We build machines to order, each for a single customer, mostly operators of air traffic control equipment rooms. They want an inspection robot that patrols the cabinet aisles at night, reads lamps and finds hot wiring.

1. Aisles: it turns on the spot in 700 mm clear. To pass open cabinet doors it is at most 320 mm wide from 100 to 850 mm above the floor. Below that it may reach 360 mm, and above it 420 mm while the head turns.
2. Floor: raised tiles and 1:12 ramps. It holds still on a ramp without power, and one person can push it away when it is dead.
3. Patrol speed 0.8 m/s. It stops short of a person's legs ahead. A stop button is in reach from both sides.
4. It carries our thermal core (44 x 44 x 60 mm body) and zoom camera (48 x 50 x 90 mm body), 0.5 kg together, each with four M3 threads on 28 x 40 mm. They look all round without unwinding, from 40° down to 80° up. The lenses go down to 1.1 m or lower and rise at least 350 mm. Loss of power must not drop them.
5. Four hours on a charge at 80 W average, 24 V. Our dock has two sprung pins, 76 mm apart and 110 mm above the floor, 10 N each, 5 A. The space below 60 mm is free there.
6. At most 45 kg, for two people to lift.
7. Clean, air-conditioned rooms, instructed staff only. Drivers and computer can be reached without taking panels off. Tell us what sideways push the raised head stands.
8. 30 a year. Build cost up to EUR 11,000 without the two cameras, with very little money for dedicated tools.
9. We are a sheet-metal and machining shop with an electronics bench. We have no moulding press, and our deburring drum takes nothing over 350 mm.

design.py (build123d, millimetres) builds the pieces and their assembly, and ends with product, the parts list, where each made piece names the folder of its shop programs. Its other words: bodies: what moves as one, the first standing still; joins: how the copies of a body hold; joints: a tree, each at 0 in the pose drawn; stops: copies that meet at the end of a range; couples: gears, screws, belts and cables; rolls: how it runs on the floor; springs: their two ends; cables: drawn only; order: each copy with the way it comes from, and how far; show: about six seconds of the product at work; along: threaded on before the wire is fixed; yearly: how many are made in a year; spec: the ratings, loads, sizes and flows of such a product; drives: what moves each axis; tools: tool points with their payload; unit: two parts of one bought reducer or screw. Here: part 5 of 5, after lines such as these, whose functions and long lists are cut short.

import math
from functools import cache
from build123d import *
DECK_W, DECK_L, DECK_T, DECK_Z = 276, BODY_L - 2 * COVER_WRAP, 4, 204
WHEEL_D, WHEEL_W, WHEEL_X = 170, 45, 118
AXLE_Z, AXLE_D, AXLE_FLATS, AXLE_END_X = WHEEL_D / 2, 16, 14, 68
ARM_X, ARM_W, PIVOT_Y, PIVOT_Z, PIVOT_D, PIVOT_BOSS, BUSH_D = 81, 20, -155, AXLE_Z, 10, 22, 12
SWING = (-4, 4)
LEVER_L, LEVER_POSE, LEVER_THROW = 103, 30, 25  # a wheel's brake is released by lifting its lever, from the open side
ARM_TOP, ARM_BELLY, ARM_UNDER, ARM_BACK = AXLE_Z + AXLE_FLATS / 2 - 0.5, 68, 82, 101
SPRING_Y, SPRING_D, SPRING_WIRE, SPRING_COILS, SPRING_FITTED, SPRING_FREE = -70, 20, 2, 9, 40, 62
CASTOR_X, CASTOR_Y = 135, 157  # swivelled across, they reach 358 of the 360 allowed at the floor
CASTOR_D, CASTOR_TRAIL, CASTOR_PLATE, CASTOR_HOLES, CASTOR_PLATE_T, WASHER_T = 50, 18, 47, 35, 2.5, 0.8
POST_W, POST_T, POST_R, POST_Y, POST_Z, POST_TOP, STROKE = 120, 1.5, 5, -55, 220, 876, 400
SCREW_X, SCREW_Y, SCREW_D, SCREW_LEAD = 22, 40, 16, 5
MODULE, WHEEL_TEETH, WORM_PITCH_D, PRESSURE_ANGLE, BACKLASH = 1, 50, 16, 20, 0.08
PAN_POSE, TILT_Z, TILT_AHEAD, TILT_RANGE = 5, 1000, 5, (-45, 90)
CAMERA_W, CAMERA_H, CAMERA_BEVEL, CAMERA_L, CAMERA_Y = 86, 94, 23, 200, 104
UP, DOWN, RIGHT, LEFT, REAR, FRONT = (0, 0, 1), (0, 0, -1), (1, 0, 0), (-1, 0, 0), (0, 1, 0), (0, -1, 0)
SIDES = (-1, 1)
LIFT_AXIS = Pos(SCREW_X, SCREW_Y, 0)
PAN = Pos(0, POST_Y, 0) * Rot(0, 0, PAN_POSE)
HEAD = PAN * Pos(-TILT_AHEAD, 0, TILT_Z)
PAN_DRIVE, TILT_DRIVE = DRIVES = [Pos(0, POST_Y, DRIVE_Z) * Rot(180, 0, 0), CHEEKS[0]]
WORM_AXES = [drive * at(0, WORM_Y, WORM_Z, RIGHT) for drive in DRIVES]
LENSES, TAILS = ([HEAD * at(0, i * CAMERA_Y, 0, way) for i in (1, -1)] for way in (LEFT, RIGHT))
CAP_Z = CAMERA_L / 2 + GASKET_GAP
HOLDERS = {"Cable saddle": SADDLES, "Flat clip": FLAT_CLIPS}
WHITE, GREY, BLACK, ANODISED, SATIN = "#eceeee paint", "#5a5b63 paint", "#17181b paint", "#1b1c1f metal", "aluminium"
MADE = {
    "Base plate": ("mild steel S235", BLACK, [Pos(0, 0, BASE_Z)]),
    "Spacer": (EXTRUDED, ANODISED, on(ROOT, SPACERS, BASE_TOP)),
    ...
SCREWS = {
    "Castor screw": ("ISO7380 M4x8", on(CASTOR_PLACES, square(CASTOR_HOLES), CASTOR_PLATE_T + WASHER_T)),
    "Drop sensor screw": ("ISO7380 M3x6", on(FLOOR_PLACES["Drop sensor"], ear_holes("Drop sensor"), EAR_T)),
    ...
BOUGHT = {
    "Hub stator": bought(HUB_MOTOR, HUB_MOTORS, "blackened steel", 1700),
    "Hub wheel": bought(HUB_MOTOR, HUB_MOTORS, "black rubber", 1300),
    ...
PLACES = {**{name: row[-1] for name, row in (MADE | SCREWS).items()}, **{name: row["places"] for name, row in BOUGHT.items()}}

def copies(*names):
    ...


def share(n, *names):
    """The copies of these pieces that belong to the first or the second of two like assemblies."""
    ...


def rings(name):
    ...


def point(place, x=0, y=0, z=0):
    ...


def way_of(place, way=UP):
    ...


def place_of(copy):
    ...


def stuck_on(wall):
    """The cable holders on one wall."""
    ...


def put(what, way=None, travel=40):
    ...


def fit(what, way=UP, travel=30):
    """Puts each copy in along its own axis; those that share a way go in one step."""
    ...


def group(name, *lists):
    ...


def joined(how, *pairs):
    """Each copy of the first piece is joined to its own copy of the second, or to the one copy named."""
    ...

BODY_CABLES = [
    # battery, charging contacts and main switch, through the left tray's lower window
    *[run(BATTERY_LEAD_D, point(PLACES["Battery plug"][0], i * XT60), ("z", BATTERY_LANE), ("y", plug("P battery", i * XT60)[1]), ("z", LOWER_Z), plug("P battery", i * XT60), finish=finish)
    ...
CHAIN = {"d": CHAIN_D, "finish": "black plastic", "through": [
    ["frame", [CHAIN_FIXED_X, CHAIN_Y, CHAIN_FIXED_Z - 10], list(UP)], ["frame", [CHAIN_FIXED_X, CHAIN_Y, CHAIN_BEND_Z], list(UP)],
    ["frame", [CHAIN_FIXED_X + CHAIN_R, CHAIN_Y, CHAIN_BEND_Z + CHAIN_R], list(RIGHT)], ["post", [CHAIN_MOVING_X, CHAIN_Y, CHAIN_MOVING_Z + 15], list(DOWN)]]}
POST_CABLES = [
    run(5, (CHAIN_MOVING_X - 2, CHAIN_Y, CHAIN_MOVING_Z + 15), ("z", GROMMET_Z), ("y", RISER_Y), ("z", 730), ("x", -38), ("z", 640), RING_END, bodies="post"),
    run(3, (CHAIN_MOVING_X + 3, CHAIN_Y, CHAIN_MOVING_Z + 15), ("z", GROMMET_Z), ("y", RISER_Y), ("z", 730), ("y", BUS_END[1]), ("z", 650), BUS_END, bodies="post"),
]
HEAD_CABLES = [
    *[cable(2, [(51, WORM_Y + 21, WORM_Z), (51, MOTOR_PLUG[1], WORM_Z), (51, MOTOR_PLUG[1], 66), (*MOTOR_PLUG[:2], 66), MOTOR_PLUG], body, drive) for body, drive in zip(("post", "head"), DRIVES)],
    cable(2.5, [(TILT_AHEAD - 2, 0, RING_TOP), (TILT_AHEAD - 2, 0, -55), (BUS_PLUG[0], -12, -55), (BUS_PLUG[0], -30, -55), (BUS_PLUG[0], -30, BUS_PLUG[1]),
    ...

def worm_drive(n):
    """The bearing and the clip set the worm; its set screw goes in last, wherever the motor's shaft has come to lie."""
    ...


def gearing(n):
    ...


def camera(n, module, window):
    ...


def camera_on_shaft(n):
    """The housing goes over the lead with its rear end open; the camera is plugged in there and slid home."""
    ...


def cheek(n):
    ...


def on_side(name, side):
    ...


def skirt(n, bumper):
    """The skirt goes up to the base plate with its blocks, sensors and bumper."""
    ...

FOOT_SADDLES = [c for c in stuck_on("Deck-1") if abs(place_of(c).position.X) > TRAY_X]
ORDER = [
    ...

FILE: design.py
    group("lift", put("Deck-1"), put("@housing", DOWN), fit("Housing screw"), fit(["Lift buffer-1"]), put("@ball screw", UP, 60), fit("Lift locknut"), put("@mast", UP), fit("Mast screw"),
          put("@bell", DOWN), fit("Bell screw"), fit(["Coupling screw-2"]), fit("Window plug"), fit("Carriage"), fit("Guide screw"), fit("Bracket screw"), put("@mast head", UP), fit("Mast head screw"),
          put("@post", FRONT, 60), fit("Post screw"), put("@right tray", RIGHT, 240), put("@left tray", LEFT, 100), fit(on_side("Guard screw", -1)), fit("Tray foot screw"),
          fit("Deck grommet", travel=10), fit([c for c in stuck_on("Deck-1") if c not in FOOT_SADDLES]),
          *[{"put": [c], "path": [[0, 0, 3], [math.copysign(40, place_of(c).position.X), 0, 0]]} for c in FOOT_SADDLES]),
    put("@lift", UP, 200), *fit("Deck screw"), *fit("Upright"), *fit("Upright screw"),
    put("Side rail-1", LEFT), put("Side rail-2", RIGHT), *fit("Side rail screw", travel=35),
    group("bulkhead", put("Bulkhead-1"), fit("Bulkhead grommet"), fit(copies("Depth camera", "Speaker", "Air sensor", "Fan")), fit("Front unit screw"), fit("Fan screw"), fit(stuck_on("Bulkhead-1"))),
    put("@bulkhead", FRONT), *fit("Bulkhead screw"),
    group("top plate", put("Top plate-1"), fit("Top grommet"), fit("Antenna"), fit("Antenna nut")),
    put("@top plate", UP, 260), *fit("Top screw"), *fit("Tray head screw"), *fit("Brace screw"),
    group("stop button", put("Stop plate-1"), fit("Stop button", travel=50), fit(["Panel nut-1"], travel=50)), *fit("Stop pillar"), put("@stop button", UP, 60), *fit("Stop plate screw"),
    *skirt(1, "Bumper strip"), *skirt(2, "Rear bumper"),
    group("front cover", put("Front cover-1"), fit(share(1, "Cover nut"), travel=10), fit(copies("Bar window", "Microphone"), DOWN), fit("Front sonar"), fit("Front sonar nut")),
    *[group(f"contact {n}", put(share(n, "Contact")), fit(share(n, "Contact screw"))) for n in (1, 2)],
    group("rear cover", put("Rear cover-1"), fit(share(2, "Cover nut"), travel=10), fit("Charge block nut"), fit(copies("Reset button", "Rear sonar", "Dock sensor", "Charge block"), travel=50),
          fit(["Panel nut-2", *copies("Sonar nut")], travel=50), fit("Charge block screw"), put("@contact 1", REAR), put("@contact 2", REAR),
          fit("Contact nut"), fit("Ring terminal"), fit("Terminal nut")),
    group("battery", put("Battery tray-1"), fit("Battery")), put("@battery", REAR, 180),
    group("strap", put("Battery strap-1"), fit("Battery pad", DOWN)), put("@strap", UP, 130), *fit("Strap screw"), *fit("Battery plug"),

    put("@front cover", FRONT, 80), *fit("Front cover screw"), put("@rear cover", REAR, 80), *fit("Rear cover screw"),
    group("hood", put("Hood-1"), put(copies("Hood block"), DOWN), fit("Hood insert"), fit("Screen")),
    put("@hood", UP, 250), *[{"put": on_side("Hood screw", i), "path": [[0, 0, -12], [40 * i, 0, 0]]} for i in SIDES], *fit("Collar", travel=120),
    *fit("Stop head"), *fit("Board lid", travel=50), *fit("Lid screw"),
    worm_drive(1), worm_drive(2), cheek(1), cheek(2), *camera(1, "Thermal camera-1", "Thermal window-1"), *camera(2, "Visible camera-1", "Visible window-1"),
    group("tilt unit", put("@cheek 1"), fit("Tilt shaft"), gearing(2), fit("Axis board screw"), fit("Circlip", LEFT, 20), put("@cheek 2", way_of(TILT_DRIVE)),
          fit("Slot grommet", travel=15), fit("Cable bush", DOWN)),
    group("neck", put("Neck-1"), put(share(1, *rings("Pan bearing")), DOWN), fit("Pan spacer"), fit(["Pan sleeve-1"]), put(share(2, *rings("Pan bearing")), DOWN),
          fit("Pan seal"), fit("Post cap"), fit("Neck screw")),
    group("slip ring", put("Ring plate-1"), put(copies("Slip ring", "Slip ring rotor"), DOWN), fit("Slip ring screw"), fit("Ring hose", DOWN)),
    group("head", put("Head base-1"), put("Pan spindle-1", UP, 150), fit("Spindle screw"), fit("Head floor"), fit("Floor screw"), put("@tilt unit", UP), fit("Cheek screw"), fit("Head socket"),
          put("@neck", DOWN, 130), fit(["Pan sleeve-2"], travel=90), fit("Pan locknut", travel=90), gearing(1), fit("Short pillar"), put("@slip ring", DOWN), fit("Ring plate screw"),
          camera_on_shaft(1), camera_on_shaft(2), fit("Head cover", travel=110), fit("Head cover screw")),
    put("@head", UP, 130), *fit("Post cap screw"),
]

SIDE_NAMES = ((1, "left", -1), (2, "right", 1))
DRIVE_PARTS = ("Worm mount", "Mount dowel", "Mount screw", "Head motor", "Head motor screw", "Worm bearing outer ring", "Keeper screw", "Pillar", "Axis board")
WORM_PARTS = ("Worm", "Head rotor", "Worm set screw", "Worm bearing inner ring", "Worm clip")
WHEEL_PARTS = ("Worm wheel", "Wheel set screw", "Angle magnet")
MOVING = {
    **{f"{name} arm": share(n, "Swing arm", "Pivot bush", "Axle cap", "Axle screw", "Hub stator") for n, name, _ in SIDE_NAMES},
    **{f"{name} wheel": share(n, "Hub wheel") for n, name, _ in SIDE_NAMES},
    **{f"{name} brake lever": share(n, "Brake lever") for n, name, _ in SIDE_NAMES},
    **{f"castor {part} {n}": [f"Castor {part}-{n}"] for part in ("fork", "wheel") for n in range(1, 5)},
    "lift screw": copies("Ball screw", "Lift rotor", "Coupling", "Coupling screw", "Lift locknut", "Lift bearing inner ring", "Top bearing inner ring"),
    "post": copies("Carriage", "Guide block", "Guide screw", "Nut bracket", "Bracket screw", "Ball nut", "Ball nut screw", "Post front", "Post rear", "Post strip", "Post cable clip", "Post screw", "Anchor nut",
                   "Moving anchor", "Moving anchor screw", "Grommet", "Post cap", "Post cap screw", "Neck", "Neck screw", "Pan spacer", "Pan bearing outer ring", "Pan seal",
                   "Short pillar", "Ring plate", "Ring plate screw", "Slip ring", "Slip ring screw") + share(1, *DRIVE_PARTS),
    "pan worm": share(1, *WORM_PARTS),
    "head": copies("Pan spindle", "Pan bearing inner ring", "Pan sleeve", "Pan locknut", "Slip ring rotor", "Ring hose", "Head socket", "Head base", "Spindle screw", "Head floor", "Floor screw", "Cheek", "Cheek screw", "Head cover",
                   "Head cover screw", "Tilt bearing outer ring", "Tilt seal", "Stop pin", "Axis board screw") + share(1, *WHEEL_PARTS) + share(2, *DRIVE_PARTS),
    "tilt worm": share(2, *WORM_PARTS),
    "cameras": copies("Tilt shaft", "Tilt bearing inner ring", "Circlip", "Cable bush", "Slot grommet", "Tilt hub", "Hub set screw", "Hub screw", "Hub pin", "Camera tube", "Sled", "Sled screw", "Module screw", "Thermal camera",
                      "Visible camera", "Gasket", "Front cap", "Front cap screw", "Rear cap", "Rear cap screw", "Retainer", "Retainer screw", "Thermal window", "Visible window",
                      "Window seal") + share(2, *WHEEL_PARTS),
}


def hinge(name, carrier, moves, place, way=UP, **more):
    return {"name": name, "type": "hinge", "on": carrier, "moves": moves, "at": point(place), "axis": way_of(place, way), **more}


product = {
    "name": "Equipment-room inspection robot",
    "yearly": 30,
    "pieces": {**{name: {"folder": name.lower().replace(" ", "_"), "material": material, "finish": finish, **({"inside": BLACK} if name in ("Front cover", "Rear cover") else {})}
                  for name, (material, finish, _) in MADE.items()},
               **{name: {"bought": standard} for name, (standard, _) in SCREWS.items()},
               "Contact screw": {"bought": SCREWS["Contact screw"][0], "finish": "brass"},
               **{name: {key: value for key, value in row.items() if key != "places"} for name, row in BOUGHT.items()}},
    "bodies": {"frame": ["Base plate-1"], **MOVING},
    "joins": [
        *joined("weld", ("Post front", "Post rear"), ("Post strip", "Post rear")),  # TIG with 5356 wire; the butt seams are made on a chill mandrel and polished flush
        *joined("solder", ("Contact screw", "Contact")),  # brass screws, soldered in so that the current needs no pressure through the acetal
        *joined("glue", ("Hood block", "Hood"), ("Collar", "Hood"), ("Microphone", "Front cover"), ("Angle magnet-1", "Pan spindle"), ("Angle magnet-2", "Tilt shaft")),
        *joined("glue", ("Bumper strip", "Skirt-1"), ("Rear bumper", "Skirt-2"), ("Head socket", "Head floor"), ("Bar window", "Front cover"), ("Screen", "Hood"), ("Battery pad", "Battery strap"),
                ("Motor cable clip", "Base plate"), ("Post cable clip", "Post front"),
                *[(f"{name}-{n}", wall) for name, rows in HOLDERS.items() for n, (wall, _) in enumerate(rows, 1)]),
        *joined("press", ("Hood insert", "Hood block")),  # knurled and melted in
        # Only these bearing rings are pressed; the others slide on, and lie between shoulders, locknuts and clips, but for the ball screw's top one, which floats
        *joined("press", ("Pivot bush", "Swing arm"), ("Bump buffer", "Spring post"), ("Droop buffer", "Spring post"), ("Standoff", "Left tray"),
                ("Window plug", "Motor bell"), ("Cable bush", "Tilt shaft"), ("Slot grommet", "Tilt shaft"), ("Ring hose", "Pan spindle"), ("Ring hose", "Slip ring rotor"),
                ("Battery plug", "Battery"), ("Mount dowel", "Worm mount"), *zip(copies("Mast dowel"), ["Lift housing"] * 2 + ["Mast head"] * 2), ("Charge block nut", "Rear cover"),
                ("Clevis dowel", "Base plate"), ("Right unit nut", "Right tray"), ("Left unit nut", "Left tray"), ("Stop pillar nut", "Left tray"), ("Guard nut", "Lift guard"),
                ("Anchor nut", "Post front"), ("Stop pin", "Cheek-1"), ("Hub pin", "Tilt hub-1"), ("Pan seal", "Neck"), ("Tilt seal", "Cheek"),
                ("Top bearing outer ring", "Mast head"), ("Pan bearing outer ring", "Neck"), ("Tilt bearing outer ring", "Cheek"), ("Worm bearing outer ring", "Worm mount"),
                *[(nut, cover) for n, cover in ((1, "Front cover"), (2, "Rear cover")) for nut in share(n, "Cover nut")],
                *[(nut, sheet) for n, sheet in ((1, "Left tray"), (2, "Right tray")) for nut in share(n, "Tray nut")]),
        *joined("snap", ("Grommet", "Post front"), ("Floor grommet", "Base plate"), ("Bulkhead grommet", "Bulkhead"), ("Top grommet", "Top plate"), ("Tray grommet", "Left tray"),
                ("Deck grommet", "Deck"), *[(trim, sheet) for i, sheet in zip(SIDES, ("Left tray", "Right tray")) for trim in on_side("Window trim", i)]),
    ],
    "joints": [
        *[hinge(f"{name} swing", "frame", f"{name} arm", Pos(i * ARM_X, PIVOT_Y, PIVOT_Z), RIGHT, range=list(SWING), holds_by="load") for _, name, i in SIDE_NAMES],
        *[hinge(f"{name} wheel", f"{name} arm", f"{name} wheel", Pos(i * WHEEL_X, 0, AXLE_Z), RIGHT) for _, name, i in SIDE_NAMES],
        *[hinge(f"{name} brake release", f"{name} arm", f"{name} brake lever", Pos(i * WHEEL_X, 0, AXLE_Z), RIGHT, range=[0, LEVER_THROW], holds_by=share(n, "Brake lever", "Hub stator"))
          for n, name, i in SIDE_NAMES],
        *[hinge(f"castor swivel {n}", "frame", f"castor fork {n}", place) for n, place in enumerate(PLACES["Castor fork"], 1)],
        *[hinge(f"castor wheel {n}", f"castor fork {n}", f"castor wheel {n}", place) for n, place in enumerate(PLACES["Castor wheel"], 1)],
        {"name": "lift", "type": "slide", "on": "frame", "moves": "post", "at": [0, POST_Y, POST_Z], "axis": list(UP), "range": [0, STROKE]},
        hinge("lift screw", "frame", "lift screw", LIFT_AXIS * Pos(0, 0, DECK_Z)),
        hinge("pan", "post", "head", PAN * Pos(0, 0, POST_TOP)),
        hinge("pan worm", "post", "pan worm", WORM_AXES[0]),
        hinge("tilt", "head", "cameras", HEAD, REAR, range=list(TILT_RANGE)),
        hinge("tilt worm", "head", "tilt worm", WORM_AXES[1]),
    ],
    "stops": [{"joint": f"{name} swing", "at": end, "between": [f"Swing arm-{n}", f"{buffer}-{n}"]} for n, name, _ in SIDE_NAMES for end, buffer in zip(SWING, ("Droop buffer", "Bump buffer"))]
    + [{"joint": "lift", "at": end, "between": ["Carriage-1", f"Lift buffer-{n}"]} for n, end in ((1, 0), (2, STROKE))],
    "couples": [  # all three are greased; the worms lock themselves, the ball screw needs its motor's brake
        {"follows": "lift screw", "drive": "lift", "ratio": -360 / SCREW_LEAD, "between": ["Ball screw-1", "Ball nut-1"], "unit": True},
        {"follows": "pan worm", "drive": "pan", "ratio": WHEEL_TEETH, "between": ["Worm-1", "Worm wheel-1"]},
        {"follows": "tilt worm", "drive": "tilt", "ratio": WHEEL_TEETH, "between": ["Worm-2", "Worm wheel-2"]},
    ],
    "springs": [{"copy": f"Spring-{n}", "from": [f"{name} arm", [i * ARM_X, SPRING_Y, ARM_BACK]], "to": ["frame", [i * ARM_X, SPRING_Y, ARM_BACK + SPRING_FITTED]]} for n, name, i in SIDE_NAMES],
    "drives": [
        *[{"joint": f"{name} wheel", "by": share(n, "Hub stator", "Hub wheel"), "rated": 3, "peak": 8, "speed": 540, "brake": True} for n, name, _ in SIDE_NAMES],
        {"joint": "lift", "by": ["Lift motor-1", "Lift rotor-1"], "rated": 150, "peak": 300, "speed": 50, "brake": True},  # the peak is the motor's full 0.27 N m on the 5 mm lead, at 90%
        {"joint": "pan", "by": share(1, "Head motor", "Head rotor"), "rated": 2, "peak": 3.5, "speed": 60},
        {"joint": "tilt", "by": share(2, "Head motor", "Head rotor"), "rated": 2, "peak": 3.5, "speed": 30},
    ],
    "tools": [{"on": "Visible camera-1", "at": point(LENSES[1], z=CAP_Z), "payload_kg": 0}],  # the cameras are its only load
    "rolls": {"along": list(FRONT), "wheels": [[f"{name} wheel", f"Hub wheel-{n}"] for n, name, _ in SIDE_NAMES] + [[f"castor wheel {n}", f"Castor wheel-{n}"] for n in range(1, 5)]},
    # Supply rails:
    #   24 V, 30 A from the battery's plug to the power board, out through the main switch and back to its 20 A drive fuse and 5 A logic fuse.
    #   29 V, 5 A from the dock's charger, by a 10 A fuse and a diode to the battery, ahead of the main switch: a flat pack charges, off is off, and off the dock the contacts are dead.
    #   24 V drive rail, 20 A, in three branches through the contactor: wheel driver (2 x 7 A peak, to both hub motors with their Hall sensors, encoders and brakes);
    #     lift driver (5 A fuse; 1.5 A to the lift motor, its encoder and its brake); by drag chain and slip ring both axis boards (2 A fuse; 1 A a phase to their motors, 0.8 A from the rail).
    #     Each branch has a pole of its own. Their returns meet on the through terminal and are never switched, since the data lines share that ground.
    #   24 V, 1 A fuse, to the regulator, which holds 24 V from a flat pack's 20 to the dock's 29: safety relay (3 W), scanner (4 W), and through the relay's delayed contacts the contactor's coil (3 W).
    #   12 V, 2 x 5 A from the power board: computer (2.8 A with what hangs on its USB); router, base board and, by a 2 A fuse, drag chain and slip ring, both cameras (0.6 A).
    #   5 V, 1 A from the base board: sonars, dock, drop and air sensors; it also feeds the limit and line sensors and switches the fan, at 12 V.
    #   5 V by USB from the computer: depth camera, screen, microphone.
    # Stop: the stop button, a bumper or the scanner trips the safety relay. Its instant contacts open the wheel driver's quick-stop input and the base board's stop input, which halts lift and head.
    #   0.5 s later the contactor drops and all three brakes close. The reset button, in line with the contactor's mirror contact, brings the drives back; after the scanner, 2 s of a clear field do.
    #   With both brake levers lifted the robot is pushed by hand, with or without power, but only with the head down; their switches, by the motors' cables, keep the wheel driver off meanwhile.
    # Limits: 1 m/s2; no driving with the lift up; 0.8 m/s only forward, where the scanner's field reaches 600 ahead of the cover, for 400 to react and stop. The wheel driver's speed output shortens it to 150 at 0.3 m/s.
    #   Else 0.3 m/s, which needs 60 of the 72 mm from a drop sensor to its trailing castor. Astern the rear sonars slow it to 0.1 m/s; if they miss, brakes and foam stop it within the bumper's 30, at under 100 N.
    # Data: CAN to the wheel driver and the line sensor, step and direction to the lift driver, RS-485 to the axis boards, I2C to the air sensor and the front sonars,
    #   Ethernet to the cameras and the scanner; the computer drives the speaker. USB, CAN and RS-485 have TVS arrays at the boards' sockets.
    "cables": [*BODY_CABLES, CHAIN, *POST_CABLES, *HEAD_CABLES],
    "order": ORDER,
    "show": [{"move": {"roll": 500}, "seconds": 1.5}, {"move": {"lift": STROKE, "tilt": 35}, "seconds": 1.5}, {"move": {"pan": 180, "tilt": -30}, "seconds": 1.5},
             {"move": {"pan": 360, "tilt": 60}, "seconds": 1}, {"move": {"lift": 0, "tilt": 0}, "seconds": 1}, {"move": {"roll": 800}, "seconds": 1}],
    "spec": {"grams": 35000,
             "size": [2 * CASTOR_X + CASTOR_PLATE + 1, None, TILT_Z + CAMERA_H / 2], "volts": 24, "watts": 80, "run_hours": 4},
}
